Households with hard water need a demand-controlled water softener. Limescale blocks their heaters and taps, and softeners that regenerate by the calendar waste salt and water. This one stands on the floor ahead of the water heater. It measures the water used and renews its ion-exchange resin with brine at night, only when needed.

The owner pours in salt from 20 kg bags with both hands, so whatever covers the salt must stay open by itself. He sets the time and the hardness without a manual. He must also be able to cut the unit out of the water supply without tools, with water still running to the house. Pipes come down the wall from above. The room is damp and the air over the salt is corrosive. Brine must not reach the floor if filling fails to stop.

The maker is a water-treatment firm with metal and plastics shops, rubber pressing, electronics assembly and finishing. It has the usual suppliers of castings, vessels, drives, fittings and hardware.

| Target | Value |
|---|---|
| Yearly volume | 60,000 |
| Width; depth with pipe connections | at most 420; 650 mm |
| Height, anything that opens in any position | at most 1,450 mm |
| Edge over which salt is poured | at most 1,100 mm high |
| Mass without salt and water | at most 40 kg |
| Salt held | at least 70 kg |
| Hardness removed per regeneration | at least 600 g as CaCO3 |
| Water | 20 to 125 psi (1.4 to 8.6 bar), 4 to 49 °C |
| Service flow | 35 L/min at 1 bar loss or less |
| Flow to drain | at most 10 L/min |
| Pipe connections | two male 1 in NPT, 86 mm apart |
| Drain and overflow hoses | 9.5 mm bore |
| Voltage inside the unit | at most 30 V |
| Clock kept without mains | at least 8 h |

---

**Room for salt, room for resin**

Salt and resin fill most of the space, so I start there. Poured salt weighs about 0.9 kg/L, so 70 kg needs 78 L. For the resin I look at a bought fibreglass tank, 203 mm across and 1,016 high, rated 10 bar. Inside it is 195 mm across, which gives 2.99 dm² x 9.4 dm = 28 L. I fill two thirds, 19 L, and leave the rest for the bed to rise in backwash. At a moderate salt dose resin takes up some 45 g/L, so I expect 850 g against the 600 asked. A steel tank of this size with a 3 mm wall weighs 15 kg and needs a lining against brine, so it loses.

A separate salt bin beside the tank would fit the floor space, but it needs a second cover and leaves the brine tube where feet catch it. I put the tank inside the salt cabinet. Centred in a cabinet 512 deep, it would leave 150 mm in front and as much behind, where valve and pipes stop anyone pouring. I move it to the rear, with its axis 105 mm behind the middle. All the salt then goes in at the front, through an opening of 330 x 150.

The cabinet is HDPE with a 4 mm wall, leaning out about 2 degrees. Rotational moulding at 25 minutes a piece would take 25,000 machine hours a year, so it is blow moulded, which asks for large corner radii. The mouth is trimmed and the holes drilled. Dimples in the floor place the tank and the brine well. A moulded PP rim snaps over the lip, steadies the tank's shoulder and carries the pouring edge at 979 mm.

**One valve for five connections**

The valve must give service, cabinet fill, brine draw, backwash and fast rinse. Separate solenoid valves would mean about six seals, coils and sets of leads. A piston in a stack of rings needs a seal between every two ports, and something to turn rotation into a stroke. I choose a flat rotor on a port face: one moulded EPDM seal, a PTFE wear strip on it, and one turning part.

The price is torque, since pressure pushes the rotor down. In brine draw I estimate 2.1 kN net. With friction of 0.08 at a mean radius of 30 mm that is 5 N m, and with the stem's drag I design for 7. A 24 V gear motor of 4 N m drives through 17 and 56 teeth: 4 x 56/17 x 0.9 = 11.9 N m. The motor's can hangs beside the valve, so the drive ends 149 mm above the tank. A cam under the large gear lets a microswitch drop at each position, and a longer notch marks service, so a lost count is found again. A wave spring gives 520 N and keeps the rotor seated when pressure is low.

**Holding 8.6 bar**

The valve seals in a 97.2 mm bore round the tank's neck: 7,420 mm² x 0.86 MPa = 6.4 kN. A threaded neck would leave the ports pointing anywhere. Two clamp halves in glass-filled nylon, held by slip-on acetal keepers, let me face them to the rear. The valve cover sees 6.7 kN, which five screws share at 1.3 kN each; they reach 27 mm into the body. Body, cover, venturi and bypass are moulded in PP-GF30 with side cores, with ribs in place of thick lumps. Rotor and disc are PPS-GF40, moulded separately and welded.

The riser is sawn from PP tube, with a turned lead-in for its O-ring. From 20 to 49 °C riser and distributor, 1,022 mm together, grow about 4 mm more than the tank does. That takes up all of the 4 mm left in the valve's socket, so the socket must be made deeper, then tested hot.

Hard water enters the rotor's room by two slots of about 180 mm² together. At 35 L/min that is 3.2 m/s, a velocity head of 0.05 bar. A rubber plug holds the drain to 7.6 L/min, which rises through the tank at 15 m/h in backwash.

**Brine, and what happens if filling runs on**

A jet on the front of the valve draws the brine. Its 1 mm nozzle feeds a 1.6 mm throat, behind a strainer under a cap that unscrews by hand. The same passages fill the cabinet, limited by another rubber plug to 1.1 L/min. The timed fill sets the salt dose. If it runs on, a float in the well lifts 5 mm and shuts the brine valve, and line pressure then holds it shut. If that fails too, an elbow at 800 mm leads the brine to a drain hose. The well is extruded HDPE tube that keeps salt off the float, and the brine valve lifts out through the rim.

**What the owner touches**

The salt lid swings 126 degrees and leans on the faceplate, so both hands are free. The faceplate leans back 24 degrees and carries a display and five keys. Cover, lid and faceplate are 3 mm ABS mouldings that snap together. The mains stays at the wall: a plug-in supply sends 24 V. A turbine with a ring magnet turns in the outlet, and a Hall sensor outside the wall counts it.

The bypass is a stem with four O-rings that slides 35 mm across both pipes: out for service, in to join inlet and outlet. Its two pipe ends point up, 43 mm either side of the middle, and their NPT threads are cut on a lathe.

I buy the tank, gear motor, switch, sensor, supply, display, wave spring, O-rings, tube unions, screws and other small parts.

**Assembly**

The riser with its distributor goes into the tank, then the resin and the top distributor. Tank and well go into the cabinet, and the rim over them. The valve is built on the bench from seal to motor, with venturi and meter, then clamped to the tank. The brine valve drops into the well and its cap holds it. The bypass is clipped on at the rear. Top cover, panel and lid go on last.

**Check against the brief**

- Width: met, 381 mm over the rim against 420. Depth: met, under 580 over the bypass against 650.
- Height: met. Closed it is about 1,220; the lid's front edge swings 243 mm round a hinge at 1,073, so it reaches 1,316 of 1,450.
- Pouring edge: met, 979 mm against 1,100.
- Mass: about 32 kg, of which tank and resin are 21; to be weighed.
- Salt: met. About 88 L lies below the overflow, or 79 kg against 70.
- Hardness removed: 850 g estimated; to be tested.
- Pressure and temperature: to be tested. Short-term, I estimate at most 39 MPa, at the lips round the rotor's seal in brine draw, against about 85 for PP-GF30 at room temperature. In service the body's notches see 23 to 27 MPa, so creep and fatigue at 49 °C need a pressure-cycle test. Brine draw at 1.4 bar is to be tested.
- Service flow: to be tested with resin in the tank.
- Drain flow: 7.6 L/min by the plug's rating; to be tested.
- Pipe connections and hoses: met, 1 in NPT at 86 mm, and barbs for 9.5 mm hose.
- Voltage: met, 24 V against 30.
- Clock: a 0.22 F capacitor on the board, left undrawn, should keep it 15 hours; to be tested.
- Lid stays open: met. Its weight passes over the hinge at roughly 107 degrees, and it swings 126.
- Bypass without tools: it slides by its handle; the hand force at 8.6 bar is to be measured.
- Overflow: two defences, both to be tested.
- Regeneration at night, only when needed: not shown. The meter is drawn, the controller's program isn't.
- Setting without a manual, and the drive's life in salty air: to be tested.
- Volume: moulding suits 60,000 a year. Pipe ends, riser, venturi housing and cap make 300,000 turned pieces, whose lathe hours are still to be worked out.

Some weak spots stay open. The cabinet fills with hard water, and the house gets hard water during regeneration, on which the buyer must be asked. The turning rotor passes three wrong places for some seconds: at 45 and 180 degrees the house is shut off and water enters the cabinet, at 315 the house's outlet opens to the drain. Soft filling and a clean changeover both need another port face, to be drawn before release. No wall parts the salt from the drive; one must be added. The plugs lie deep in the electronics box, and the float guide depends on a welding jig. The rotor's neck enters its lower O-ring with a square edge and wants a lead-in. Its stem may see 75 MPa at the motor's full torque, so it needs a fatigue test. The rim's shallow studs, the welded mesh and the tube unions need pull tests.

design.py (build123d, millimetres) builds the pieces and their assembly, and ends with product, the parts list, where each made piece names the folder of its shop programs. Its other words: bodies: what moves as one, the first standing still; joins: how the copies of a body hold; joints: a tree, each at 0 in the pose drawn; holds_by: the pair that keeps a setting, or hand, or load; rattles: tumbles in a closed room; stops: copies that meet at the end of a range; couples: gears, screws, belts and cables; followers: pushed along until they touch; cables: drawn only; order: each copy with the way it comes from, and how far; show: about six seconds of the product at work; beside: lies by the product; carries: the load of its use; yearly: how many are made in a year; spec: the ratings, loads, sizes and flows of such a product. Part 1 of 3:

FILE: design.py
import math
from functools import cache

from build123d import *


CUT, KEEP = Mode.SUBTRACT, Mode.INTERSECT
ON = Align.CENTER, Align.CENTER, Align.MIN
ALONG_X, FLIP, STAPLE = Rot(0, 90, 0), Rot(180, 0, 0), Rot(90, 0, 0)
WALL, DRAFT, SEAM = 3, 0.6, 0.6
LEAD_SLOPE = math.tan(math.radians(20))  # O-ring lead-ins of riser and bypass barrel (ISO 3601-2)
RATED_BAR, ROTOR_NM, MOTOR_NM = 8.6, 7, 4  # the rotor is hardest to turn in brine draw: 2.1 kN on wet PTFE, friction 0.08, and the drag of its stem

# Cabinet and rim; rows are height, half width, front, back, corner radius
FLOOR, FOOT_R, BEAD_Z, LEDGE_Z, RIM_Z0, RIM_Z = 4, 20, 930, 938.5, 939, 979
LIP_Z = RIM_Z - WALL  # the rim's deck lies on the trimmed lip, and its skirt stands 1.5 to 2 clear of it
CABINET = [(0, 153, -226, 226, 50), (BEAD_Z, 186, -256, 256, 52), (LEDGE_Z - 1.5, 188.7, -258.7, 258.7, 54.7), (LEDGE_Z, 188.7, -258.7, 258.7, 54.7)]
LIP = [(LEDGE_Z, 187.2, -257.2, 257.2, 53.2), (LEDGE_Z + 12, 185.5, -253.7, 255.5, 51.5), (LIP_Z, 184, -244.5, 253.5, 50)]  # its front leans back behind the finger recess
BEAD_INSIDE = [(BEAD_Z + up, 186 + out, -256 - out, 256 + out, 52 + out) for up, out in ((1.4, 0.25), (5.8, 1.7))]
RIM = [(RIM_Z0, 190.5, -260.5, 260.5, 56), (RIM_Z, 189, -258.5, 258.5, 55)]
GRIP_W, GRIP_H, GRIP_DEEP = 122, 31, 12
STUD_HOLE, STUD_HOLE_Z, STUD_Z, STUD_X, STUD_YS = 16, 952, 959, 182, (-165, 0, 165)
DIMPLE_R, DIMPLE_H, TANK_SEAT_R, WELL_SEAT_R = 20, 12, 84, 70  # pushed up from the floor round the feet of tank and well
SALT_W, SALT_L, SALT_Y = 330, 150, -155
OVERFLOW_D, OVERFLOW = 20, Location((0, 251.8, 800), (-91.85, 0, 0))  # square to the leaning rear wall
SUPPLY = Pos(-60, 330, 0)

# Top cover, salt lid and faceplate; a top's rows are y, height in the middle, drop at the sides
HOOD = [RIM[1], (1030, 186.5, -249, 257, 55), (1100, 181, -218, 255.5, 55), (1230, 166, -100, 252, 55)]
SLOPE = [(-270, 1030, 8), (-148, 1048.5, 4), (-46, 1075.5, 0.6), (100, 1126, 0.4)]
CROWN = [(-120, 1235.5, 9), (179, 1204, 9), (275, 1126, 9)]
CROWN_R, EDGE_R, NOSE_R = 15, 6, 4
SPLIT_Y, TONGUE_Y, TONGUE_X, SPLIT_LEAN = -47, -22, 152, 2
HINGE_Y, HINGE_Z, HINGE_D, LID_OPEN = -34, 1073, 5, 126
LATCHES, LATCH_W, LATCH_H, LATCH_TIP, LATCH_CATCH = [(167, -46.2, 180), (-167, -46.2, 180), (110, 254.6, 0), (-110, 254.6, 0)], 18, 32, 14, 2.4
GUIDES = [(x + s * 13, y, turn) for x, y, turn in LATCHES for s in (-1, 1)] + [(s * 185.1, y, -90 * s) for s in (-1, 1) for y in (-25, 130)]
NOTCH_W, NOTCH_Z = 150, 1115
CORD, CORD_D, CORD_HOLE = Location((-92, 256, 1022), (-90, 0, 0)), 5, (10, 9)  # cut-out of the strain relief bushing
TILT, PANEL_DEEP, NOSE_V, CHIN_V = 24, 38, -60, -65
PANEL = Location((0, 17, 1174), (90 - TILT, 0, 0))
OPENING_X, OPENING_V, HOOK_W, HOOK_CATCH = 88, (-48, 34), 14, -PANEL_DEEP - WALL - 0.2

# Control panel, about the middle of the display
DECAL_T, DECAL_V, DECAL_HALF, DECAL_CROWN = 0.3, (-56, 41), (104, 93), 2
DISPLAY_W, DISPLAY_H, KEY_D, LAMP_AT = 50, 31, 17, (-37, -28)
KEY_HOLE, LAMP_D = KEY_D + 0.4, 4
KEYS = [(-37, 13), (37, 13), (37, -7.5), (37, -28), (-22, -28)]
BOARD_W, BOARD_H, BOARD_V, BOARD_T, BOARD_Z, TACT_H = 116, 78, -5, 1.6, -9, 5
BOARD_HOLES = [(u, v) for u in (-53, 53) for v in (-36, 26)]
BOX_EARS, BOX_Z, BOX_EAR_Z = [(-70, BOARD_V), (70, BOARD_V)], -33, -12
LCD_W, LCD_H, LCD_T, LCD_Z, LCD_PINS, LCD_PITCH, LCD_PIN_V = 53, 35, 2.8, -6.65, 12, 2.54, 18.8
PLUG_V, PLUG_PITCH, PLUG_US = -35, 2.5, {"supply": -16, "motor": -3, "sense": 16}  # where the leads meet the board

# Resin tank and distributors
TANK_Y, TANK_D, TANK_H, NECK_BORE, NECK_R, NECK_H = 105, 203, 1016, 76, 53, 32
VALVE_Z = FLOOR + TANK_H
VALVE = Pos(0, TANK_Y, VALVE_Z)
JOINT_Z, SKIRT_BORE, TANK_RING_Z = -9, 97.2, -4  # the flanges meet at JOINT_Z; above them the tank's neck seals in the valve's skirt
FLANGE_R, FLANGE_T, FLANGE_ROOT, CLAMP_R, EAR_T, EAR_Z = 59, 7.2, 8, 65.6, 5, 7.2
FLANGE_POCKETS, POCKET_R, POCKET_H = 24, (52.2, 56.4), 4.2
RISER_D, RISER_WALL, RISER_Z = 20.6, 1.5, (68, VALVE_Z + 10.5)  # cut to suit each tank, with 4 left in its socket to grow in warm water
RISER_LEAD, RISER_TIP_R, RISER_BLEND_R = 2, 0.3, 1
BASKET_D, BASKET_H, BASKET_WALL, BASKET_RIBS, WINDOW_Z, MESH_T = 65, 70, 2, 12, (8, 58), 0.4

# Valve, heights from the top of the tank
DRUM_R, CHAMBER_R, DECK_Z, SEAL_Z, LIPS_Z, DISC_Z, ROOF_Z, TOP_Z, COVER_Z = 52.5, 48, 40, 43.5, 47.2, 48.1, 64.8, 72, 94
SEAL_T, WEAR_T, THRUST_T, SPRING_T = 3.1, 2, 0.8, 0.8
GLAND_R, GLAND_Z = 49.75, TOP_Z - 4.5  # the cover's O-ring lies under a step that enters the body's bore
PORT_X, PORT_Z, PORT_START, PORT_END, DUCT_D, PORT_D, MOUTH_D, RELIEF_D, MOUTH_Y, PORT_CLIP_Y = 43, 30, 43, 130, 35.5, 36.5, 28.4, 29.9, 82, 102  # the mouth beyond the clip's slots carries the thrust of the bypass
RING_R, RIM_RING_R, SEAL_R, SPOKE, SEAL_LIP = (16, 30), (35, 39), 43, 2.4, 1
LAND, RISER_R, BLIND_LIP = SPOKE + 2 * SEAL_LIP, 11.5, 1.8
ENTRY_R, ENTRY_W, ENTRY_ARCS, ENTRY_PAD = 45.5, 4.6, [(-31, -11), (13, 35)], 1  # two slots lead from the inlet into the rotor's chamber; the deck is thicker round them
CELLS = [202.5 - 45 * i for i in range(8)]
OUTLET, TANK_A, TANK_B, RISER = 0, 4, 6, 7  # cells of the port face; the jet's feed lies outside TANK_B, its return outside RISER
POSITIONS = {"service": 0, "fill": 90, "brine": 135, "backwash": 225, "rinse": 270}  # the rotor turns clockwise
HOME_MARK = 10, 20  # these lengthen the notch of service, by which the controller finds its count again
DISC_PINS = [(0, 14.3), (14.3, 0)]
SCREW_R, SCREW_ANGLES, LUG_D, WASHER_T, COVER_RIBS = 55, range(0, 360, 72), 13, 1, 10
JET_R, JET_X, JET_Z, PAD_Y, JET_BORE = 37, 9, 37, -62, 6.2
JET_EARS = [(-22.5, 13), (22.5, -13)]
VENTURI = Location((0, PAD_Y, JET_Z), (90, 0, 0))
CUP_R, CUP_H, EAR_H, THROAT_H, NOZZLE_Z, STRAINER_Z, TUBE_D = 15, 37, 4.5, 19, 20.65, 23, 8
CAP_T, CAP_D, CAP_THREAD, CAP_PITCH, CAP_LENGTH, CAP_RUN_OUT = 4.5, 46.6, 39, 2, 12, 4  # M39 x 2
SUCTION_Z, SUCTION_END, FILL_PLUG_D, FLOW_PLUG_H = 14, 46, 8, 4
STEM_D, NECK_D, STEM_FLATS, NECK_Z, COLLAR_Z, HUB_Z = 12, 24, (4.2, -4.8), 79, 88, 98
DRAIN_Z, DRAIN_Y, DRAIN_CLIP_Y, DRAIN_D = 83.5, (64, 90), 84, 22.6
MODULE, GEAR_TEETH, PINION_TEETH, GEAR_Z, GEAR_TOP, MOUNT_Z = 1.25, 56, 17, 109, 126.5, 128.5
SHAFT_D, SHAFT_FLAT, MOTOR_BOSS = 8, 3, 12
PINION_X, RATIO = MODULE * (GEAR_TEETH + PINION_TEETH) / 2, GEAR_TEETH / PINION_TEETH
CAM_R, NOTCH_DEEP, MOTOR_POSTS = 22, 4.3, [(35.5, 22.5), (35.5, -22.5)]
SWITCH_Z, SWITCH_T, SWITCH_HOLES = 95.5, 10.3, [(-11.1, 5.15), (11.1, -5.15)]  # V3 microswitch; its screw heads stay under the cam gear, which sinks with the rotor
SWITCH = Pos(-36.3, -12.9, SWITCH_Z + SWITCH_T) * FLIP * Rot(0, 0, -90)  # the cam comes from the side of its hinge, presses the roller to 19.45 from the rear hole and lets it out to 23.75
TURBINE_Y, TURBINE_H, SENSOR_Y, BLADES, BLADE_SKEW = 71.5, 8, 74, 8, 3.9  # 37 counts a litre
MAGNET_D, MAGNET_BORE, MAGNET_Z = 12, 6, (1.5, 6.5)

# Bypass
BYPASS = Pos(0, 180, PORT_Z)
BARREL_D, BARREL_BORE, BARREL_X, STROKE, LANDS, STEM_CLIP_X = 30.5, 25, (-105, 100), 35, (-91, -70, 0, 58), -96
BARREL_MOUTH, BARREL_RAMP = 26.2, 3  # the ramps run on into the stock that the reamer takes
SEAT_HALF, WINDOW_W, WINDOW_PITCH = 2, 4.2, 5.8  # bars part the barrel's windows, so that an O-ring spans no more than this
BOWL_D, BOWL_WALL, PLUMBING_Z, PIPE_END_H = 55, 3.5, 22, 33
NPT_D, NPT_PITCH, NPT_LENGTH, NPT_TAPER = 33.6, 25.4 / 11.5, 17.3, 1 / 16  # male 1 in NPT (ASME B1.20.1): the crests' cone at the thread's end, for a pitch diameter of 30.83 at the tip
CLIP_T = 2.4

# Brine well and brine valve
WELL = Pos(-88, -22, FLOOR)
WELL_D, WELL_WALL, WELL_H, TICKS, TICK_Z, TICK_PITCH, TICK_W, TICK_DEEP = 90, 2.5, 955, 9, 100, 100, 3, 0.5
INLET_D, INLETS, INLET_Z, INLET_PITCH = 3, 8, 15, 10
WELL_HOLE, WELL_LEDGE, WELL_COLLAR_H, WELL_KEY_W, WELL_SLOT_W, WELL_SLOT_H = 92, 10, 31, 3, 6, 22
ROD_Y, PIPE_Y, ROD_D, PIPE_D, PIPE_WALL, SEAT_Z, GUIDE_Z, LIFT = -6, 30, 5, 12, 2, 55, 380, 5
FLOAT_D, FLOAT_H, UNION_D = 56, 70, 21
ROD_Z, PIPE_Z = (38, GUIDE_Z + WALL + FLOAT_H - 2), (14, 949)


def turned(*profile):
    """A body of revolution about z, from points of radius and height; a third number rounds that corner."""
    with BuildPart() as body:
        with BuildSketch(Plane.XZ) as section:
            Polygon(*[point[:2] for point in profile], align=None)
            for r, z, radius in (point for point in profile if len(point) == 3):
                fillet(section.vertices().sort_by_distance((r, z))[0], radius)
        revolve(axis=Axis.Z)
    return body.part


def post(d, z0, z1, x=0, y=0, draft=DRAFT):
    """A boss or core pin, d across at z0 and drafted toward z1."""
    return Pos(x, y) * turned((0, z0), (d / 2, z0), (d / 2 - abs(z1 - z0) * math.tan(math.radians(draft)), z1), (0, z1))


def drawn(faces, z0, z1, draft=DRAFT):
    """Flat outlines, laid at z0 and drafted toward z1."""
    foot = Plane((0, 0, z0), z_dir=(0, 0, z1 - z0))
    solids = [Solid.extrude(Pos(0, 0, z0) * face, (0, 0, z1 - z0)) for face in faces.faces()]
    return [s.draft(s.faces().filter_by(lambda f: abs(f.normal_at().Z) < 0.1), foot, draft) for s in solids]


def rib(x0, x1, y0, y1, z0, z1, draft=DRAFT):
    return drawn(Pos((x0 + x1) / 2, (y0 + y1) / 2) * Face.make_rect(abs(x1 - x0), abs(y1 - y0)), z0, z1, draft)[0]


def slab(x0, x1, y0, y1, z0, z1):
    return Solid.make_box(abs(x1 - x0), abs(y1 - y0), abs(z1 - z0), Plane((min(x0, x1), min(y0, y1), min(z0, z1))))


def profiled(x0, x1, *outline):
    """An outline in y and z, drawn along x."""
    return Solid.extrude(Face(Wire.make_polygon([(x0, y, z) for y, z in outline])), (x1 - x0, 0, 0))


def along_y(x=0, z=0):
    return Location((x, 0, z), (-90, 0, 0))


def tapered(rows, inset=0, ruled=True):
    """A body through rounded outlines."""
    with BuildPart() as body:
        for z, half, front, back, r in rows:
            with BuildSketch(Plane((0, (front + back) / 2, z))):
                RectangleRounded(2 * (half - inset), back - front - 2 * inset, r - inset)
        loft(ruled=ruled)
    return body.part


def above(rows, inset, ruled):
    """All that lies above a crowned top."""
    with BuildPart() as air:
        for y, z, drop in rows:
            with BuildSketch(Plane.XZ.offset(-y)):
                with BuildLine():
                    arc = ThreePointArc((-200, z - drop), (0, z), (200, z - drop))
                    Polyline(arc @ 1, (200, 1300), (-200, 1300), arc @ 0)
                make_face()
        loft(ruled=ruled)
    return Pos(0, -0.2 * inset * ruled, -1.04 * inset) * air.part


@cache
def skin(inset):
    """The shape that top cover and salt lid share."""
    seam = Plane(PANEL).offset(-PANEL_DEEP - inset)
    with BuildPart() as body:
        add(tapered(HOOD, inset, False))
        add(above(CROWN, inset, True), mode=CUT)
        add(above(SLOPE, inset, False).split(seam), mode=CUT)
        tops = lambda: body.faces().filter_by(lambda f: f.normal_at().Z > 0.6).sort_by(Axis.Z)
        off_seam = lambda e: abs(seam.to_local_coords(e @ 0.5).Z) > 0.1
        fillet(tops()[-1].edges().sort_by(Axis.Y)[-1], 30 - inset)
        rims = [e for f in tops()[1:] for e in f.edges()]
        fillet([e for e in rims if rims.count(e) == 1 and off_seam(e)], CROWN_R - inset)
        fillet(tops()[0].edges().filter_by(off_seam), EDGE_R - inset)
    return body.part


@cache
def bezel(inset):
    """The faceplate's shape, in the panel's frame."""
    back = SEAM / 2 - PANEL_DEEP
    with BuildPart() as body:
        add(PANEL.inverse() * (tapered(HOOD, inset, False) - above(CROWN, inset, True)))
        add(profiled(-200, 200, (NOSE_V + inset, -inset), (CHIN_V + inset, back), (90, back), (90, -inset)), mode=KEEP)
        fillet(body.faces().sort_by(Axis.Y)[-1].edges().filter_by(lambda e: abs((e @ 0.5).X) > 100), CROWN_R - inset)
        fillet(body.faces().sort_by(Axis.Z)[-1].edges(), NOSE_R - inset)
    return body.part


def lid_room(grow=0, tongue=0):
    """The front of the hood, which belongs to the lid: a shoulder on each side and a tongue between them."""
    def front(y, half):
        lean = math.tan(math.radians(SPLIT_LEAN))
        rows = [(z, half + (HINGE_Z - z) / 90, y + (z - HINGE_Z) * lean) for z in (960, 1100)]
        return Solid.make_loft([Wire.make_polygon([(-x, -300, z), (x, -300, z), (x, back, z), (-x, back, z)]) for z, x, back in rows], True)
    return front(SPLIT_Y + grow, 250) + front(TONGUE_Y + tongue, TONGUE_X + min(grow, 0))


def dimples(grow):
    """Four round the tank and one more at the well, which shares one of the four and stands against the left wall."""
    tank, well = Vector(0, TANK_Y), Vector(WELL.position.X, WELL.position.Y)
    toward = (well - tank).normalized()
    places = [*[tank + toward.rotate(Axis.Z, a) * TANK_SEAT_R for a in range(0, 360, 90)], well + toward.rotate(Axis.Z, 60) * WELL_SEAT_R]
    return [Pos(at.X, at.Y, DIMPLE_H - DIMPLE_R) * Solid.make_sphere(DIMPLE_R + grow) for at in places]


def cabinet_body(lip):
    with BuildPart() as body:
        add(tapered(CABINET))
        fillet(body.edges().group_by(Axis.Z)[0], FOOT_R)
        add(tapered(lip))
        add(dimples(0), mode=CUT)
    return body.part


def make_cabinet():
    with BuildPart() as room:
        add(tapered([(FLOOR, *CABINET[0][1:]), CABINET[1], *BEAD_INSIDE, *LIP], FLOOR))
        fillet(room.edges().group_by(Axis.Z)[0], FOOT_R - FLOOR)
        add(dimples(FLOOR), mode=CUT)
    with BuildPart() as cabinet:
        add(cabinet_body(LIP))
        add(room.part, mode=CUT)
        with Locations(*[Pos(0, y, STUD_HOLE_Z) * ALONG_X for y in STUD_YS]):
            Cylinder(STUD_HOLE / 2, 400, mode=CUT)  # the rim snaps into these
        with Locations(OVERFLOW):
            Cylinder(OVERFLOW_D / 2, 20, mode=CUT)
    return cabinet.part


def finger_recess(grow):
    front = RIM[0][2]
    with BuildPart() as recess:
        with BuildSketch(Plane.YZ.offset(-GRIP_W / 2 - grow)):
            with BuildLine():
                arc = ThreePointArc((front + grow, RIM_Z - GRIP_H - 2), (front + grow + GRIP_DEEP / 3, RIM_Z - GRIP_H / 2), (front + grow + GRIP_DEEP + 2, RIM_Z + 1))
                Polyline(arc @ 1, (front - 5, RIM_Z + 1), (front - 5, RIM_Z - GRIP_H - 2), arc @ 0)
            make_face()
        extrude(amount=GRIP_W + 2 * grow)
        add(rib(-GRIP_W / 2 - grow, GRIP_W / 2 + grow, front - 20, front + 40, RIM_Z + 1, RIM_Z0, 3), mode=KEEP)
    return recess.part


def stud_places():
    return [Pos(0, y) * Rot(0, 0, turn) for y in STUD_YS for turn in (90, -90)]


def latch_places(places=LATCHES):
    return [Pos(x, y, RIM_Z) * Rot(0, 0, turn) for x, y, turn in places]


STUD_WINDOW = rib(-2.5, 2.5, STUD_X - 1, 187.2, RIM_Z, STUD_Z)
LATCH_WINDOW = rib(-LATCH_W / 2 - 0.1, LATCH_W / 2 + 0.1, -0.6, LATCH_CATCH + 0.05, LATCH_H, RIM_Z0 - RIM_Z, -0.52)


def make_rim():
    under, well = RIM_Z - WALL, WELL.position
    with BuildPart() as rim:
        add(tapered(RIM))
        add(finger_recess(0), mode=CUT)
        add(tapered([RIM[0], (under, *RIM[1][1:])], WALL) - finger_recess(WALL), mode=CUT)
        add(tapered([RIM[0], (RIM_Z0 + 11, 188.3, -258.2, 258.2, 53.8)], 1.4), mode=CUT)  # leads the skirt over the cabinet's lip
        with BuildSketch(mode=Mode.PRIVATE) as opening:  # salt opening
            with Locations((0, SALT_Y)):
                RectangleRounded(SALT_W, SALT_L, 35)
        with BuildSketch(mode=Mode.PRIVATE) as funnel:
            with Locations((0, SALT_Y)):
                RectangleRounded(SALT_W + 2 * WALL, SALT_L + 2 * WALL, 35 + WALL)
        add(drawn(funnel.sketch, under, under - 14, 3))
        add(drawn(opening.sketch, RIM_Z, under - 14, 3), mode=CUT)
        for y in (45, 215):  # ribs
            add([rib(s * 75, s * 178, y - 1, y + 1, under, under - 9) for s in (-1, 1)])
        add(rib(-30, 178, -41, -39, under, under - 9))
        with Locations((well.X, well.Y)):  # the brine valve comes out through this collar, in which the well has room to stand high or low
            r, ledge, mouth = WELL_HOLE / 2, RIM_Z - WELL_LEDGE, under - WELL_COLLAR_H
            add(post(WELL_HOLE + 7.8, under, mouth))
            add(turned((0, RIM_Z), (r + 0.1, RIM_Z), (r, ledge), (r + 0.9, ledge), (r + 1.1, mouth + 4), (r + 2.6, mouth), (0, mouth)), mode=CUT)
            add(rib(-WELL_KEY_W / 2, WELL_KEY_W / 2, -r - 2.8, WELL_WALL - WELL_D / 2 - 0.5, ledge, mouth + 2, 1.5))  # keeps the scale to the front
        add(Pos(0, TANK_Y) * turned((0, RIM_Z), (74, RIM_Z), (66.5, RIM_Z + 8), (0, RIM_Z + 8)))  # collar on the tank's shoulder
        add(Pos(0, TANK_Y) * turned((0, under), (72.5, under), (63.5, RIM_Z + 6), (63.3, RIM_Z + 8), (0, RIM_Z + 8)), mode=CUT)
        stud = profiled(-1.5, 1.5, (188, STUD_Z - 13), (STUD_X, STUD_Z - 1.5), (STUD_X, STUD_Z), (188, STUD_Z)) & rib(-1.5, 1.5, 170, 199, STUD_Z, RIM_Z0)
        top = LATCH_H + LATCH_TIP  # the hook's face is a pad for the finger, nearly flush with the cover
        latch = profiled(-10, 10, (-3.5, 0), (0, 0), (0, LATCH_H), (LATCH_CATCH, LATCH_H), (LATCH_CATCH - 0.1, LATCH_H + 4), (-0.9, top), (-2.2, top))
        latch &= rib(-LATCH_W / 2, LATCH_W / 2, -9, 9, 0, top)
        for places, catch, window in ((stud_places(), stud, STUD_WINDOW), (latch_places(), latch, LATCH_WINDOW)):
            with Locations(*places):
                add(catch)
                add(window, mode=CUT)
        with Locations(*latch_places(GUIDES)):  # these place the top cover, so that it can't slide off its hooks
            add(profiled(-2, 2, (0.5, 0), (0.2, 6), (-2.5, 11), (-6, 11), (-9, 0)) & rib(-1.1, 1.1, -12, 3, 0, 11))
    return rim.part


def latch_eye(y0=-2, y1=8):
    return slab(-LATCH_W / 2 - 0.6, LATCH_W / 2 + 0.6, y0, y1, LATCH_H - 0.3, LATCH_H + LATCH_TIP + 1)


def rear_notch():
    """The way out for pipes and drain hose."""
    with BuildSketch() as outline:
        RectangleRounded(NOTCH_W, 2 * (NOTCH_Z - RIM_Z), 12)
    return along_y(0, RIM_Z) * drawn(outline.sketch, 290, 250)[0]


def cord_way():
    """A hole with two flats, in a wall thinned to what the bushing grips."""
    hole = post(CORD_HOLE[0], -2.2, 0, draft=0) & slab(-9, 9, -CORD_HOLE[1] / 2, CORD_HOLE[1] / 2, -3, 0)
    return CORD * (hole + post(15, 0, 40, draft=0))

def make_top_cover():
    with BuildPart() as cover:
        add(skin(0))
        shoulders = lid_room(WALL, -60) - slab(-TONGUE_X + 1, TONGUE_X - 1, -300, 0, 950, 1110)
        cheeks = [rib(s * (TONGUE_X - 1), s * (TONGUE_X + 3), SPLIT_Y, TONGUE_Y - 1, HINGE_Z + 12, HINGE_Z - 10) for s in (-1, 1)]
        add(skin(WALL) - shoulders - cheeks, mode=CUT)
        add(lid_room(), mode=CUT)
        for s in (-1, 1):  # hinge pins
            add(Pos(0, HINGE_Y, HINGE_Z) * ALONG_X * post(HINGE_D, s * (TONGUE_X + 1), s * (TONGUE_X - 8), draft=0))
        add(PANEL * slab(-OPENING_X, OPENING_X, *OPENING_V, -PANEL_DEEP - WALL - 1, -PANEL_DEEP + 1), mode=CUT)
        add([rear_notch(), cord_way()], mode=CUT)
        with Locations(*latch_places()):
            add(latch_eye(), mode=CUT)
    return cover.part


def knuckle_eye(x0, x1, mouth=False):
    """The room for a hinge pin between two springy arms, with or without their mouth."""
    r, throat = HINGE_D / 2 + 0.15, HINGE_D / 2 - 0.3
    side = [(1, r), (1.2, r + 0.6), (r, r + 0.6), (r, -1.3), (throat, -1.9), *[(throat, -2.5), (3, -5)] * mouth]
    return Pos(0, HINGE_Y, HINGE_Z) * profiled(x0, x1, *side, *[(-y, z) for y, z in side[::-1]])


def make_salt_lid():
    with BuildPart() as lid:
        add(skin(0))
        knuckle = Pos(0, HINGE_Y, HINGE_Z) * profiled(-3.5, 3.5, (-3.95, 8), (-3.8, -5), (3.8, -5), (3.95, 8))  # snaps over a hinge pin
        knuckles = [Pos(s * (TONGUE_X - 4), 0) * knuckle for s in (-1, 1)]
        add(skin(WALL) - knuckles, mode=CUT)
        add(lid_room(-SEAM, -2.2), mode=KEEP)
        add([knuckle_eye(s * (TONGUE_X - 8), s * TONGUE_X, True) for s in (-1, 1)], mode=CUT)
    return lid.part


def decal_outline(grow=0):
    (low, high), (wide, narrow) = DECAL_V, DECAL_HALF
    with BuildSketch() as outline:
        with BuildLine():
            arc = ThreePointArc((narrow + grow, high + grow), (0, high + DECAL_CROWN + grow), (-narrow - grow, high + grow))
            Polyline(arc @ 1, (-wide - grow, low - grow), (wide + grow, low - grow), arc @ 0)
        make_face()
        fillet(outline.vertices(), 4 + grow)
    return outline.sketch


def hook_places():
    return [Pos(s * (OPENING_X - HOOK_W / 2), v) * Rot(0, 0, turn) for s in (-1, 1) for v, turn in zip(OPENING_V, (180, 0))]


HOOK_WINDOW = rib(-HOOK_W / 2 - 0.5, HOOK_W / 2 + 0.5, -0.6, 4.5, 0, HOOK_CATCH)


def make_faceplate():
    with BuildPart() as plate:
        add(bezel(0))
        add(bezel(WALL), mode=CUT)
        with BuildSketch():
            add(decal_outline(0.3))
        extrude(amount=-DECAL_T, mode=CUT)
        with BuildSketch():
            RectangleRounded(DISPLAY_W + 1, DISPLAY_H + 1, 1)
            with Locations(*KEYS):
                Circle(KEY_HOLE / 2)
            with Locations(LAMP_AT):
                Circle(LAMP_D / 2)
        extrude(amount=-WALL, mode=CUT)
        for places, z in ((BOARD_HOLES, BOARD_Z), (BOX_EARS, BOX_EAR_Z)):  # screw bosses, whose holes the decal covers
            add([post(6.2, -WALL, z, u, v) for u, v in places])
            add([post(2.3, z, 0, u, v, 0) for u, v in places], mode=CUT)
        hook = profiled(-9, 9, (-3.2, -WALL), (0.8, -WALL), (0.8, HOOK_CATCH - 1), (-0.7, HOOK_CATCH - 5), (-2.2, HOOK_CATCH - 5))
        with Locations(*hook_places()):  # each under a window that the decal hides
            add(hook & rib(-HOOK_W / 2, HOOK_W / 2, -9, 9, -WALL, HOOK_CATCH - 5))
            add(HOOK_WINDOW, mode=CUT)
    return plate.part


def make_decal():
    with BuildPart() as decal:
        with BuildSketch():
            add(decal_outline())
            RectangleRounded(DISPLAY_W, DISPLAY_H, 1, mode=CUT)
            with Locations(*KEYS):
                Circle(KEY_HOLE / 2, mode=CUT)
            with Locations(LAMP_AT):
                Circle(LAMP_D / 2, mode=CUT)
        extrude(amount=DECAL_T)
    return decal.part


def make_keypad():
    mat = BOARD_Z + TACT_H
    with BuildPart() as pad:
        with BuildSketch(Plane.XY.offset(mat)):  # the mat that carries the keys and seals round the display
            with Locations((0, -8)):
                RectangleRounded(98, 68, 4)
            Rectangle(DISPLAY_W + 1, DISPLAY_H + 1, mode=CUT)
            with Locations(LAMP_AT):
                Circle(2.5, mode=CUT)
        extrude(amount=-WALL - mat)
        with Locations(*KEYS):
            add(turned((0, -WALL), (KEY_D / 2, -WALL), (KEY_D / 2, 0.3), (KEY_D / 2 - 0.5, 0.8), (0, 0.8)))
            add(turned((0, mat), (KEY_D / 2 - 1.3, mat), (KEY_D / 2 - 1.5, -1), (2.2, -1), (2, mat + 0.2), (0, mat + 0.2)), mode=CUT)  # leaves a plunger over each switch
        add([post(3.5, mat, BOARD_Z, u, v) for u, v in ((-45, 23), (45, 23), (-45, -12), (-45, -39), (45, -39), (8, -39))])
    return pad.part


def make_control_board():
    with BuildPart() as board:
        with BuildSketch():
            with Locations((0, BOARD_V)):
                Rectangle(BOARD_W, BOARD_H)
            with Locations(*BOARD_HOLES):
                Circle(1.6, mode=CUT)
            with Locations((0, LCD_PIN_V)), GridLocations(LCD_PITCH, 0, LCD_PINS, 1):
                Circle(0.5, mode=CUT)
            with Locations(LAMP_AT), GridLocations(2.54, 0, 2, 1):
                Circle(0.45, mode=CUT)
        extrude(amount=BOARD_T)
    return board.part


def box_shape(inset):
    with BuildSketch() as outline:
        with Locations((0, BOARD_V)):
            RectangleRounded(BOARD_W + 8 - 2 * inset, BOARD_H + 8 - 2 * inset, 5 - inset)
    return drawn(outline.sketch, BOX_EAR_Z, BOX_Z + inset, 1.5)[0]


def make_electronics_box():
    with BuildPart() as box:
        add(box_shape(0))
        with BuildSketch(Plane.XY.offset(BOX_EAR_Z)):
            SlotCenterPoint((0, BOARD_V), BOX_EARS[0], 12)
            with Locations(*BOX_EARS):
                Circle(1.7, mode=CUT)
        extrude(amount=-2)
        add(box_shape(2), mode=CUT)
        with BuildSketch(Plane.XY.offset(BOX_Z)):  # the plugs go in here
            with Locations((8, -35)):
                RectangleRounded(66, 14, 3)
        extrude(amount=2, mode=CUT)
    return box.part


def make_display():
    with BuildPart() as glass:
        Box(LCD_W, LCD_H, LCD_T, align=ON)
        with Locations((0, LCD_PIN_V, 0)), GridLocations(LCD_PITCH, 0, LCD_PINS, 1):
            add(profiled(-0.3, 0.3, (-2, 0), (-0.15, 0), (-0.15, -6), (0.15, -6), (0.15, 1), (-2, 1)))
    return glass.part


def make_lamp():
    with BuildPart() as lamp:
        add(turned((0, 0), (1.9, 0), (1.9, 1), (1.5, 1), (1.5, 5.2), (0, 5.2)))
        fillet(lamp.edges().sort_by(Axis.Z)[-1], 1.4)
        with GridLocations(2.54, 0, 2, 1):
            add(slab(-0.25, 0.25, -0.25, 0.25, -4, 0))
    return lamp.part


def make_resin_tank():
    def vessel(inset, neck):
        r, top = TANK_D / 2 - inset, TANK_H - NECK_H
        with BuildPart() as body:
            with BuildSketch(Plane.XZ):
                with BuildLine():
                    foot = JernArc((35, inset), (1, 0), r - 35, 90)
                    side = Line(foot @ 1, (r, top - 100))
                    dome = TangentArc(side @ 1, (neck, top - 2 * inset), tangent=(0, 1))
                    Polyline(dome @ 1, (neck, TANK_H), (0, TANK_H), (0, inset), foot @ 0)
                make_face()
            revolve(axis=Axis.Z)
        return body.part
    spigot = SKIRT_BORE / 2 - 0.25
    with BuildPart() as tank:
        add(vessel(0, NECK_R))
        with Locations((0, 0, TANK_H)):
            add(turned((spigot, JOINT_Z), (FLANGE_R, JOINT_Z), (FLANGE_R, 0), (spigot, 0)), mode=CUT)
            add(Pos(0, 0, JOINT_Z) * turned((0, 0), (FLANGE_R, 0), (FLANGE_R, -FLANGE_T), (NECK_R, -FLANGE_ROOT, 1), (NECK_R, -14), (0, -14)))
            add(make_tube(SKIRT_BORE, 2.85, TANK_RING_Z - 2.15, TANK_RING_Z + 2.15), mode=CUT)  # O-ring groove
            add(post(NECK_BORE + 8.6, 0, -3, draft=0), mode=CUT)  # seat of the top distributor
        add(vessel(4, NECK_BORE / 2), mode=CUT)
    return tank.part


def basket_cone(grow=0):
    return post(BASKET_D + 2 * grow, BASKET_H, 0, draft=1)


def basket():
    """A cage, its floor at z = 0; the upper band lies outside the ribs, so that the mould's halves meet in the windows."""
    (low, high), top = WINDOW_Z, BASKET_H
    r = lambda z, grow=0: BASKET_D / 2 + grow - (top - z) * math.tan(math.radians(1))
    outside = turned((0, 0), (r(0), 0), (r(high), high), (r(high, BASKET_WALL), high), (r(top, BASKET_WALL), top), (0, top))
    inside = turned((0, WALL), (r(WALL, -BASKET_WALL), WALL), (r(low, -BASKET_WALL), low), (40, low), (40, high), (r(high, 0.1), high), (r(top, 0.1), top), (0, top))
    with BuildPart() as ribs, PolarLocations(0, BASKET_RIBS):
        add(rib(26.5, 42, -1.4, 1.4, WALL - 1, top - 5))
    return outside - (inside - ribs.part)


def make_distributor_mesh():  # its weave, whose 0.2 mm openings hold the finest beads of 0.3, drawn as slots
    low, high = WINDOW_Z
    with BuildPart() as mesh:
        add((basket_cone(MESH_T) - basket_cone()) & slab(-40, 40, -40, 40, 1, high))
        with PolarLocations(0, 2 * BASKET_RIBS, 90 / BASKET_RIBS):
            add(slab(20, 40, -2, 2, low + 1, high - 3), mode=CUT)
    return mesh.part


def make_top_distributor():
    with BuildPart() as part:
        add(basket())
        add(make_tube(NECK_BORE + 8, 8.5, BASKET_H - 3, BASKET_H))
        add(post(29, WALL, BASKET_H + 2))  # holds the riser's O-ring in
        add(post(RISER_D + 1.8, BASKET_H + 2, 0), mode=CUT)
    return part.part


def make_bottom_distributor():
    with BuildPart() as part:
        add(basket())
        add(post(RISER_D + 5.5, WALL, 15))
        add(post(RISER_D + 0.3, 0, 12.5), mode=CUT)  # socket for the riser
        add(post(RISER_D - 2 * RISER_WALL, 12.5, 15, draft=0), mode=CUT)
    return part.part


def make_distributor_cap():
    bore = BASKET_D / 2 + 0.1
    return turned((0, 0), (bore + 1.9, 0), (bore + 1.9, 2.5), (bore - 0.1, 2.5), (bore - 0.2, 6.5), (bore - 2, 6.5), (bore - 2.1, 2.5), (0, 2.5))


def make_tube(d, wall, z0, z1):
    with BuildPart() as tube:
        with BuildSketch(Plane.XY.offset(z0)):
            Circle(d / 2)
            if wall:
                Circle(d / 2 - wall, mode=CUT)
        extrude(amount=z1 - z0)
    return tube.part


def make_riser():  # its top has a lead-in for the greased O-ring that waits in the valve's socket
    r, bore, (foot, top) = RISER_D / 2, RISER_D / 2 - RISER_WALL, RISER_Z
    return turned((bore, foot), (r, foot), (r, top - RISER_LEAD, RISER_BLEND_R), (r - RISER_LEAD * LEAD_SLOPE, top, RISER_TIP_R), (bore, top))


def clamp_keyway():
    return slab(-2.2, 2.2, 0, NECK_R + 4.3, 0, 20)


def make_clamp_half():
    r, slope, end = NECK_R + 1, (FLANGE_ROOT - FLANGE_T) / (FLANGE_R - NECK_R), CLAMP_R + 15.5
    mouth, root = FLANGE_ROOT - slope + 0.04, FLANGE_T - 0.8 * slope + 0.04
    with BuildPart() as clamp:
        add(turned((r, -mouth - 5), (CLAMP_R, -mouth - 3.8, 5.5), (CLAMP_R, mouth + 3.8, 5.5), (r, mouth + 5)))
        with BuildSketch(Plane.XZ.offset(-EAR_T)):  # an ear, and above it a finger that catches the keeper
            Polygon((FLANGE_R, -EAR_Z), (end, -EAR_Z), (end, 3.8), (FLANGE_R, 3.8), align=None)
            Polygon((FLANGE_R, 5.4), (end, 5.4), (end, 6.6), (end - 2.4, EAR_Z + 0.9), (end - 2.8, EAR_Z + 0.9), (end - 2.8, EAR_Z), (FLANGE_R, EAR_Z), align=None)
            mirror(about=Plane.YZ)
        extrude(amount=EAR_T)
        add(turned((0, -mouth), (r, -mouth), (FLANGE_R + 0.8, -root, 1.2), (FLANGE_R + 0.8, root, 1.2), (r, mouth), (0, mouth)), mode=CUT)
        add(clamp_keyway(), mode=CUT)
        split(bisect_by=Plane.XZ.offset(-0.5), keep=Keep.BOTTOM)
    return clamp.part


def make_clamp_keeper():
    with BuildPart() as keeper:
        with BuildSketch(mode=Mode.PRIVATE) as outline:
            RectangleRounded(2 * EAR_Z + 6.6, 2 * EAR_T + 6.4, 3)
        add(drawn(outline.sketch, 0, 12))
        add(rib(-EAR_Z - 0.15, EAR_Z + 0.15, -EAR_T - 0.02, EAR_T + 0.02, 12, 0, -DRAFT), mode=CUT)
    return keeper.part


def cell(index, r0, r1, gap, count=1):
    """A sector of the port face, or several in a row; gap is the land between two neighbours."""
    half = math.radians(22.5 * count)
    apex = gap / 2 / math.sin(half)
    with BuildSketch() as sector:
        Circle(r1)
        if r0:
            Circle(r0, mode=CUT)
        Polygon((apex, 0), (apex + 70, -70 * math.tan(half)), (apex + 70, 70 * math.tan(half)), align=None, mode=KEEP)
    return Rot(0, 0, CELLS[index] - 22.5 * (count - 1)) * sector.sketch


def keyhole(index, r, grow=0):
    """A cell that a neck joins to a round opening at the middle."""
    with BuildSketch() as outline:
        add(cell(index, RING_R[0] - grow, RING_R[1] + grow, LAND - 2 * grow))
        Circle(r + grow)
        Rectangle(RING_R[0] + 2, 8 + 2 * grow, CELLS[index], (Align.MIN, Align.CENTER))
    return outline.sketch


@cache
def cells(grow):
    """Every cell of the port face: eight round the riser's opening, and eight outside them."""
    with BuildSketch() as outline:
        add(keyhole(RISER, RISER_R, grow))
        add(cell(OUTLET, RING_R[0] - grow, RIM_RING_R[1] + grow, LAND - 2 * grow))
        add([cell(i, r0 - grow, r1 + grow, LAND - 2 * grow) for i in range(1, 8) for r0, r1 in (RING_R, RIM_RING_R)])
    return outline.sketch


def make_rotor_seal():  # 40 Shore A with narrow crests, so that the wave spring squeezes it 16%
    with BuildPart() as seal:
        add(post(2 * SEAL_R, 0, SEAL_T, draft=15))
        add(drawn(cells(SEAL_LIP), 0, SEAL_T, -15), mode=CUT)
    return seal.part


def make_wear_strip():  # drops between the lips, which stand above the free seal, and keeps the rotor clear of them; cut by laser, since no press here takes PTFE
    with BuildPart() as strip:
        with BuildSketch():
            Circle(SEAL_R)
            add(cells(SEAL_LIP + 0.15), mode=CUT)
        extrude(amount=WEAR_T)
    return strip.part


def screw_places():
    return [(SCREW_R * math.cos(math.radians(a)), SCREW_R * math.sin(math.radians(a))) for a in SCREW_ANGLES]


def jet_places():
    return [(s * JET_X, -math.sqrt(JET_R**2 - JET_X**2)) for s in (-1, 1)]


def clip_slots(gap, wide, y, top, bottom):
    return [rib(s * (gap / 2 - 0.3), s * wide / 2, y - CLIP_T / 2 - 0.45, y + CLIP_T / 2 + 0.45, top, bottom, 0.5) for s in (-1, 1)]


def flattened(s, r, flat, drop=0):
    """A port's section beside the deck: round, but flat on top and toward the middle; drop lowers the top."""
    with BuildSketch() as section:
        Circle(r)
        with Locations((s * (20 - flat), 20 - flat + drop)):
            Rectangle(40, 40, mode=KEEP)
    return section.sketch


def duct(s, d):
    return [along_y(s * PORT_X, PORT_Z) * drawn(flattened(s, d / 2, 13.5), 0, y, 0.52)[0] for y in (-29.5, PORT_START - WALL)]


def port_tube():
    return post(PORT_D - 0.9, PORT_START - WALL, PORT_END, draft=0.52)


def port_bore(s):
    with BuildPart() as bore:
        add(turned((0, PORT_START), (13.4, PORT_START), (13.75, MOUTH_Y), (MOUTH_D / 2, MOUTH_Y), (MOUTH_D / 2, MOUTH_Y + 6), (MOUTH_D / 2 + 0.08, PORT_CLIP_Y - 6),
                   (RELIEF_D / 2, PORT_CLIP_Y - 3.5), (RELIEF_D / 2 + 0.3, PORT_END), (0, PORT_END)))  # the O-ring passes the clip's slots unsqueezed, then meets a ramp
        add(drawn(flattened(s, 13.35, 10.4, ENTRY_PAD if s > 0 else 0), PORT_START, -26.5, 0.52))
        if s < 0:  # keys the turbine support
            add(rib(-1.2, 1.2, -15.5, -13, PORT_START, MOUTH_Y + 2.5), mode=CUT)
    return along_y(s * PORT_X, PORT_Z) * bore.part


def make_valve_body():
    floor, room, flange = 20, post(SKIRT_BORE, JOINT_Z, DECK_Z), JOINT_Z + FLANGE_T
    with BuildPart() as body:
        add(turned((0, JOINT_Z), (FLANGE_R, JOINT_Z), (FLANGE_R, flange, 0.8), (NECK_R, JOINT_Z + FLANGE_ROOT, 1.1), (DRUM_R + 0.4, PORT_Z), (DRUM_R, TOP_Z), (0, TOP_Z)))
        add([post(10.2, DECK_Z + 2 if a else PORT_Z, TOP_Z, x, y) for a, (x, y) in zip(SCREW_ANGLES, screw_places())])
        add(slab(-2, 2, -NECK_R - 4, 0, flange, flange + 4))  # keys the clamp
        with PolarLocations(0, FLANGE_POCKETS):  # the flange is deep, and cored between ribs
            add(rib(*POCKET_R, -5.4, 5.4, JOINT_Z, JOINT_Z + POCKET_H, 2), mode=CUT)
        with Locations(VENTURI):  # pad for the venturi
            add([post(d, -22, 0, x, y) for d, x, y in [(12.5, -JET_X, 0), (12.5, JET_X, 0), *[(8, *ear) for ear in JET_EARS]]])
        for s in (-1, 1):  # inlet on the right, outlet on the left
            add([along_y(s * PORT_X, PORT_Z) * port_tube(), *duct(s, PORT_D)])
        add([room, post(SKIRT_BORE + 1.4, JOINT_Z, JOINT_Z + 2.5, draft=20)], mode=CUT)  # open to the top of the tank, with a ramp for its O-ring
        for s in (-1, 1):  # inside the drum their wall is thinner, so that it makes no lump with the skirt
            add(duct(s, DUCT_D))
            add(rib(s * (PORT_X - 13.7), s * 60, -29.7, 60, DECK_Z, PORT_Z - 10) & post(2 * CHAMBER_R + 2, 0, DECK_Z))
        add([(along_y(x, JET_Z) * post(11, -50, y + 4, draft=0)) for x, y in jet_places()])
        add([rib(x - 5.6, x + 5.6, -50, y + 4.1, DECK_Z, JET_Z) for x, y in jet_places()])
        add(drawn(cell(OUTLET, RING_R[0] - 3, RIM_RING_R[1] + 3, LAND - 6), DECK_Z, floor - 3))
        add([*drawn(keyhole(RISER, RISER_R, 3), DECK_Z, floor - 3), post(30.5, DECK_Z, 2)])
        with Locations(*[Rot(0, 0, a) for a in (-90, -45, 0, 45, 90, 135)]):  # ribs carry the deck while the tank is open to the drain
            add(rib(13, CHAMBER_R + 1, -1.3, 1.3, DECK_Z, floor + 1))
        add([rib(-PORT_X - 3, -PORT_X + 3, y - 1, y + 1, PORT_Z + 15, PORT_Z + 19.5) for y in (SENSOR_Y - 5.3, SENSOR_Y + 5.3)])  # locate the flow sensor
        add(turned((0, TOP_Z), (GLAND_R + 0.7, TOP_Z), (GLAND_R + 0.03, TOP_Z - 2), (GLAND_R - 0.04, GLAND_Z - 3.6), (CHAMBER_R + 0.2, GLAND_Z - 3.6),
                   (CHAMBER_R - 0.02, SEAL_Z), (0, SEAL_Z)), mode=CUT)  # the rotor's chamber, and the bore and ramp for the cover's O-ring
        with BuildSketch(mode=Mode.PRIVATE) as lips:  # lips that hold the seal's spokes; thicker round the blind cells, one of which lies under the drain all through service
            add(cells(SEAL_LIP))
            more = BLIND_LIP - SEAL_LIP
            add([cell(i, RING_R[0] + more, RING_R[1] - more, LAND + 2 * more) for i in (1, 2, 3, 5)] + [cell(i, *RIM_RING_R, LAND) for i in range(1, 6)], mode=CUT)
        add(drawn(lips.sketch, SEAL_Z, LIPS_Z))
        add([*drawn(cell(OUTLET, RING_R[0], RIM_RING_R[1], LAND), LIPS_Z, floor), *drawn(keyhole(RISER, RISER_R), LIPS_Z, floor)], mode=CUT)
        add([drawn(cell(i, *RING_R, LAND) & Face.make_rect(2 * PORT_X - 28, 99), LIPS_Z, DECK_Z)[0] for i in (TANK_A, TANK_B)], mode=CUT)
        add(turned((0, 2), (12.7, 2), (12.7, 5.8), (RISER_D / 2 + 0.2, 5.8), (RISER_D / 2 + 0.1, 14.5), (8.9, 14.5), (8.8, floor + 1), (0, floor + 1)), mode=CUT)  # socket for the riser
        with BuildSketch(mode=Mode.PRIVATE) as entry:  # hard water rises here; the bridge between the slots ties the deck to the wall
            for start, end in ENTRY_ARCS:
                SlotArc(Edge.make_circle(ENTRY_R, start_angle=start, end_angle=end), ENTRY_W)
        add(drawn(entry.sketch, SEAL_Z, PORT_Z + 4), mode=CUT)
        for s in (-1, 1):
            add([port_bore(s), *[Pos(s * PORT_X, 0, PORT_Z) * slot for slot in clip_slots(22, 40, PORT_CLIP_Y, 14, -14)]], mode=CUT)
        for x, y in jet_places():
            add([post(3.6, LIPS_Z, JET_Z - 1, x, y), along_y(x, JET_Z) * post(JET_BORE, PAD_Y, y + 1)], mode=CUT)
        add([post(4.1, TOP_Z, SEAL_Z + (1 if a else -2.2), x, y) for a, (x, y) in zip(SCREW_ANGLES, screw_places())], mode=CUT)
        add([VENTURI * post(2.9, 0, -16, x, y) for x, y in JET_EARS], mode=CUT)
    return body.part


def make_rotor_disc():  # drawn in service
    with BuildPart() as disc:
        with BuildSketch(Plane.XY.offset(DISC_Z)):
            Circle(SEAL_R)
            for i in (0, 1, 2, 4, 5, 6, 7):  # 7 and 0 open into the bridge, 1 into the drain, 4 into the brine channel; 2, 5 and 6 pass hard water
                add(cell(i, *RING_R, LAND), mode=CUT)
            for i in (3, 4, 5):  # in brine 3 feeds the jet and 4 takes its return; 5 fills the cabinet backward through the jet's throat
                add(cell(i, *RIM_RING_R, LAND), mode=CUT)
        extrude(amount=WALL)
        add([post(2, DISC_Z + WALL, DISC_Z + WALL + 2, x, y) for x, y in DISC_PINS])
    return disc.part

def stem_end(play):
    """The end of the stem, whose unequal flats take the cam gear one way only."""
    with BuildSketch() as section:
        Circle(STEM_D / 2 + play)
        with Locations((sum(STEM_FLATS) / 2, 0)):
            Rectangle(STEM_FLATS[0] - STEM_FLATS[1] + 2 * play, 20, mode=KEEP)
    return drawn(section.sketch, HUB_Z + 1, MOUNT_Z + 2.5)[0]


def collar():
    """The cone of the drain windows, whose top carries the upper O-ring."""
    return post(15.9, NECK_Z, COLLAR_Z + 1.8)


def make_rotor():
    foot, roof = DISC_Z + WALL, ROOF_Z - WALL
    with BuildPart() as rotor:
        with BuildSketch(mode=Mode.PRIVATE) as outline:
            Circle(RING_R[0])
            add([cell(7, 10, RING_R[1] + 6.5, -3, 2), cell(1, 10, RING_R[1] + 3, -3), cell(4, 10, RIM_RING_R[1] + 3.5, -3)])
        add(drawn(outline.sketch, foot, ROOF_Z))
        add(turned((SEAL_R - WALL, foot), (SEAL_R, foot), (SEAL_R - 0.1, foot + 8), (SEAL_R - WALL + 0.1, foot + 8)))  # rim and spokes keep the disc flat
        with PolarLocations(0, len(CELLS)):
            add(rib(13, SEAL_R - 1.5, -1.2, 1.2, foot, foot + 8))
        add(post(NECK_D + 0.1, ROOF_Z, NECK_Z))
        add(drawn(cell(7, RING_R[0], RING_R[1] + 3.5, LAND, 2), foot, roof), mode=CUT)  # bridge from riser to outlet
        add(drawn(cell(4, RING_R[0], RIM_RING_R[1], LAND), foot, roof), mode=CUT)  # from the jet to the riser
        add(drawn(keyhole(1, 12.5), foot, roof), mode=CUT)  # to the drain, up the hollow stem
        add(post(NECK_D - 6, roof, NECK_Z), mode=CUT)
        with PolarLocations(0, 4):
            add(rib(4, 11, -1.65, 1.65, COLLAR_Z, TOP_Z + 1) & (collar() + post(NECK_D - 4, TOP_Z, NECK_Z)))
        add(collar().split(Plane.XY.offset(COLLAR_Z)))
        add([post(STEM_D, COLLAR_Z, TOP_Z + 1), post(STEM_D + 0.3, COLLAR_Z, HUB_Z + 1), stem_end(0)])
        add([post(5, MOUNT_Z + 2.5, TOP_Z + 8.5), post(4, TOP_Z + 1, TOP_Z + 5.5)], mode=CUT)  # a web shuts the cored stem
        add([post(2.1, foot, foot + 2.5, x, y, 0) for x, y in DISC_PINS], mode=CUT)
    return rotor.part


def switch_posts():
    return [tuple((SWITCH * Pos(x, y)).position)[:2] for x, y in SWITCH_HOLES]


def drain_bore():
    """A duct from the stem, the seat of plug and O-ring, a ramp, and a mouth in which the O-ring passes the clip's slots unsqueezed."""
    start, end = DRAIN_Y
    seat = turned((0, start), (7.95, start), (8.07, start + 12), (8.65, start + 14.5), (8.77, end), (0, end))
    return along_y(0, DRAIN_Z) * (seat + rib(-3, 3, -4.9, 6.6, start, 8))


def drain_slots():
    return clip_slots(10.4, 26, DRAIN_CLIP_Y, DRAIN_Z + 12, DRAIN_Z - 12)


def make_valve_cover():  # a deep skirt and ribs carry the pressure from the cone to five tall lugs
    foot, rim, (port, end) = TOP_Z + 4, DRUM_R - 0.5, DRAIN_Y
    with BuildPart() as cover:
        add(turned((0, TOP_Z), (rim, TOP_Z), (rim - 0.25, COVER_Z), (48.6, COVER_Z), (48.4, TOP_Z + 2.5, 0.8), (17, COVER_Z - 1), (12, COVER_Z - 1), (11.9, HUB_Z), (0, HUB_Z)))
        add(turned((45.6, TOP_Z), (GLAND_R - 0.3, TOP_Z), (GLAND_R - 0.35, GLAND_Z), (CHAMBER_R - 0.2, GLAND_Z), (CHAMBER_R - 0.26, GLAND_Z - 5.5), (45.7, GLAND_Z - 5.5)))  # carries the O-ring
        add([post(LUG_D, TOP_Z, COVER_Z, x, y) for x, y in screw_places()])
        with PolarLocations(0, COVER_RIBS):
            add(rib(16, rim - 2, -1.7, 1.7, TOP_Z + 1, COVER_Z, 0.52))
        add([rib(-5.4, 5.4, 0, port - 1, TOP_Z + 1, DRAIN_Z + 7.6), along_y(0, DRAIN_Z) * post(DRAIN_D, port - 3, end, draft=0)])  # drain port
        add([post(9.4, TOP_Z + 1, MOUNT_Z, x, y) for x, y in MOTOR_POSTS] + [post(6.4, foot, SWITCH_Z, x, y) for x, y in switch_posts()])
        add(post(4.6, foot, GEAR_Z - 0.3, PINION_X - 6.5))  # the pinion rests on this
        add(turned((16.3, TOP_Z), (45.6, TOP_Z), (16.5, TOP_Z + 17)) - rib(-5.4, 5.4, 0, port, HUB_Z, TOP_Z + 2.5), mode=CUT)
        add([post(2.9, MOUNT_Z, MOUNT_Z - 17, x, y) for x, y in MOTOR_POSTS] + [post(5.2, TOP_Z, MOUNT_Z - 20, x, y) for x, y in MOTOR_POSTS], mode=CUT)
        add([post(2.4, SWITCH_Z, SWITCH_Z - 15.5, x, y) for x, y in switch_posts()], mode=CUT)
        add(turned((0, TOP_Z), (14.4, TOP_Z), (14.4, foot), (NECK_D / 2 + 0.2, foot), (NECK_D / 2 + 0.05, DRAIN_Z + 4.6), (8.8, DRAIN_Z + 4.6), (8, DRAIN_Z + 6.4), (8, DRAIN_Z + 9.5),
                   (STEM_D / 2 + 0.3, DRAIN_Z + 9.5), (STEM_D / 2 + 0.25, HUB_Z), (0, HUB_Z)), mode=CUT)  # seats of the stem's O-rings, the upper one behind a ramp
        add([drain_bore(), *drain_slots()], mode=CUT)
        add([post(6.8, TOP_Z, COVER_Z, x, y) for x, y in screw_places()], mode=CUT)
    return cover.part


def gear_outline(teeth):
    """Involute teeth of 20 degrees, each thinned 0.12 for backlash."""
    pitch = MODULE * teeth / 2
    base, root, tip = pitch * math.cos(math.radians(20)), pitch - 1.25 * MODULE, pitch + MODULE
    involute = lambda r: math.tan(a := math.acos(min(base / r, 1))) - a
    half = lambda r: (math.pi * MODULE / 2 - 0.12) / (2 * pitch) + involute(pitch) - involute(r)
    start = max(base, root)
    with BuildSketch() as outline:
        with BuildLine():
            for k in range(teeth):
                at = lambda r, side, k=k: Vector(r, 0).rotate(Axis.Z, 360 * k / teeth + side * math.degrees(half(r)))
                for side in (-1, 1):
                    ThreePointArc(at(start, side), at((start + tip) / 2, side), at(tip, side))
                Line(at(tip, -1), at(tip, 1))
                Polyline(*[at(start, 1)] * (start > root), at(root, 1), at(root, -1, k + 1), *[at(start, -1, k + 1)] * (start > root))
        make_face()
    return outline.sketch


def cam_outline(inset=0):
    """A notch for each position: the roller drops over a sharp edge, which times the stop, and climbs out on a ramp."""
    floor, edge = CAM_R - NOTCH_DEEP - inset, -2.6 - inset
    with BuildSketch() as cam:
        Circle(CAM_R - inset)
        with Locations(*[Rot(0, 0, 180 + a) for a in (*POSITIONS.values(), *HOME_MARK)]):
            Polygon((floor, edge), (floor + 5, edge), (floor + 5, 1 + 5 / math.tan(math.radians(30))), (floor, 1), align=None, mode=CUT)
    return cam.sketch


def make_cam_gear():
    foot, web = HUB_Z + 1, GEAR_Z + WALL
    with BuildPart() as gear:
        add(drawn(gear_outline(GEAR_TEETH), GEAR_Z, GEAR_TOP))
        add(post(60, GEAR_TOP, web), mode=CUT)
        add(drawn(cam_outline(), GEAR_Z, foot))
        add(drawn(cam_outline(2.8), foot, GEAR_Z), mode=CUT)
        add([post(18, GEAR_Z, foot), post(18, web, MOUNT_Z - 0.5)])
        add(stem_end(0.1), mode=CUT)
    return gear.part


def shaft_section(play):
    with BuildSketch() as section:
        Circle(SHAFT_D / 2 + play)
        with Locations((SHAFT_FLAT + play + 5, 0)):
            Rectangle(10, 20, mode=CUT)
    return section.sketch


def make_pinion():  # drafted against the cam gear, so that their flanks lie parallel
    with BuildPart() as pinion:
        add(drawn(gear_outline(PINION_TEETH), GEAR_TOP, GEAR_Z))
        add(post(14, GEAR_TOP, MOUNT_Z - 0.5))
        add(drawn(shaft_section(0.25), GEAR_Z, MOUNT_Z - 0.5), mode=CUT)
    return pinion.part


def mount_shape(inset):
    with BuildSketch() as outline:
        Circle(41 - inset)
        with Locations((31, 0)):
            RectangleRounded(62 - 2 * inset, 66 - 2 * inset, 14 - inset)
    return drawn(outline.sketch, GEAR_Z + 1, MOUNT_Z + WALL - 1.2 * inset, 1)[0]


def make_motor_mount():
    with BuildPart() as mount:
        add(mount_shape(0))
        add(mount_shape(2.5), mode=CUT)
        add(post(STEM_D - 0.1, MOUNT_Z, MOUNT_Z + WALL, draft=0), mode=CUT)  # steadies the rotor's stem
        add(post(MOTOR_BOSS + 0.2, MOUNT_Z, MOUNT_Z + WALL, PINION_X, draft=0), mode=CUT)
        with Locations(*[(x, y, MOUNT_Z + WALL) for x, y in MOTOR_POSTS]):
            Hole(2)
    return mount.part
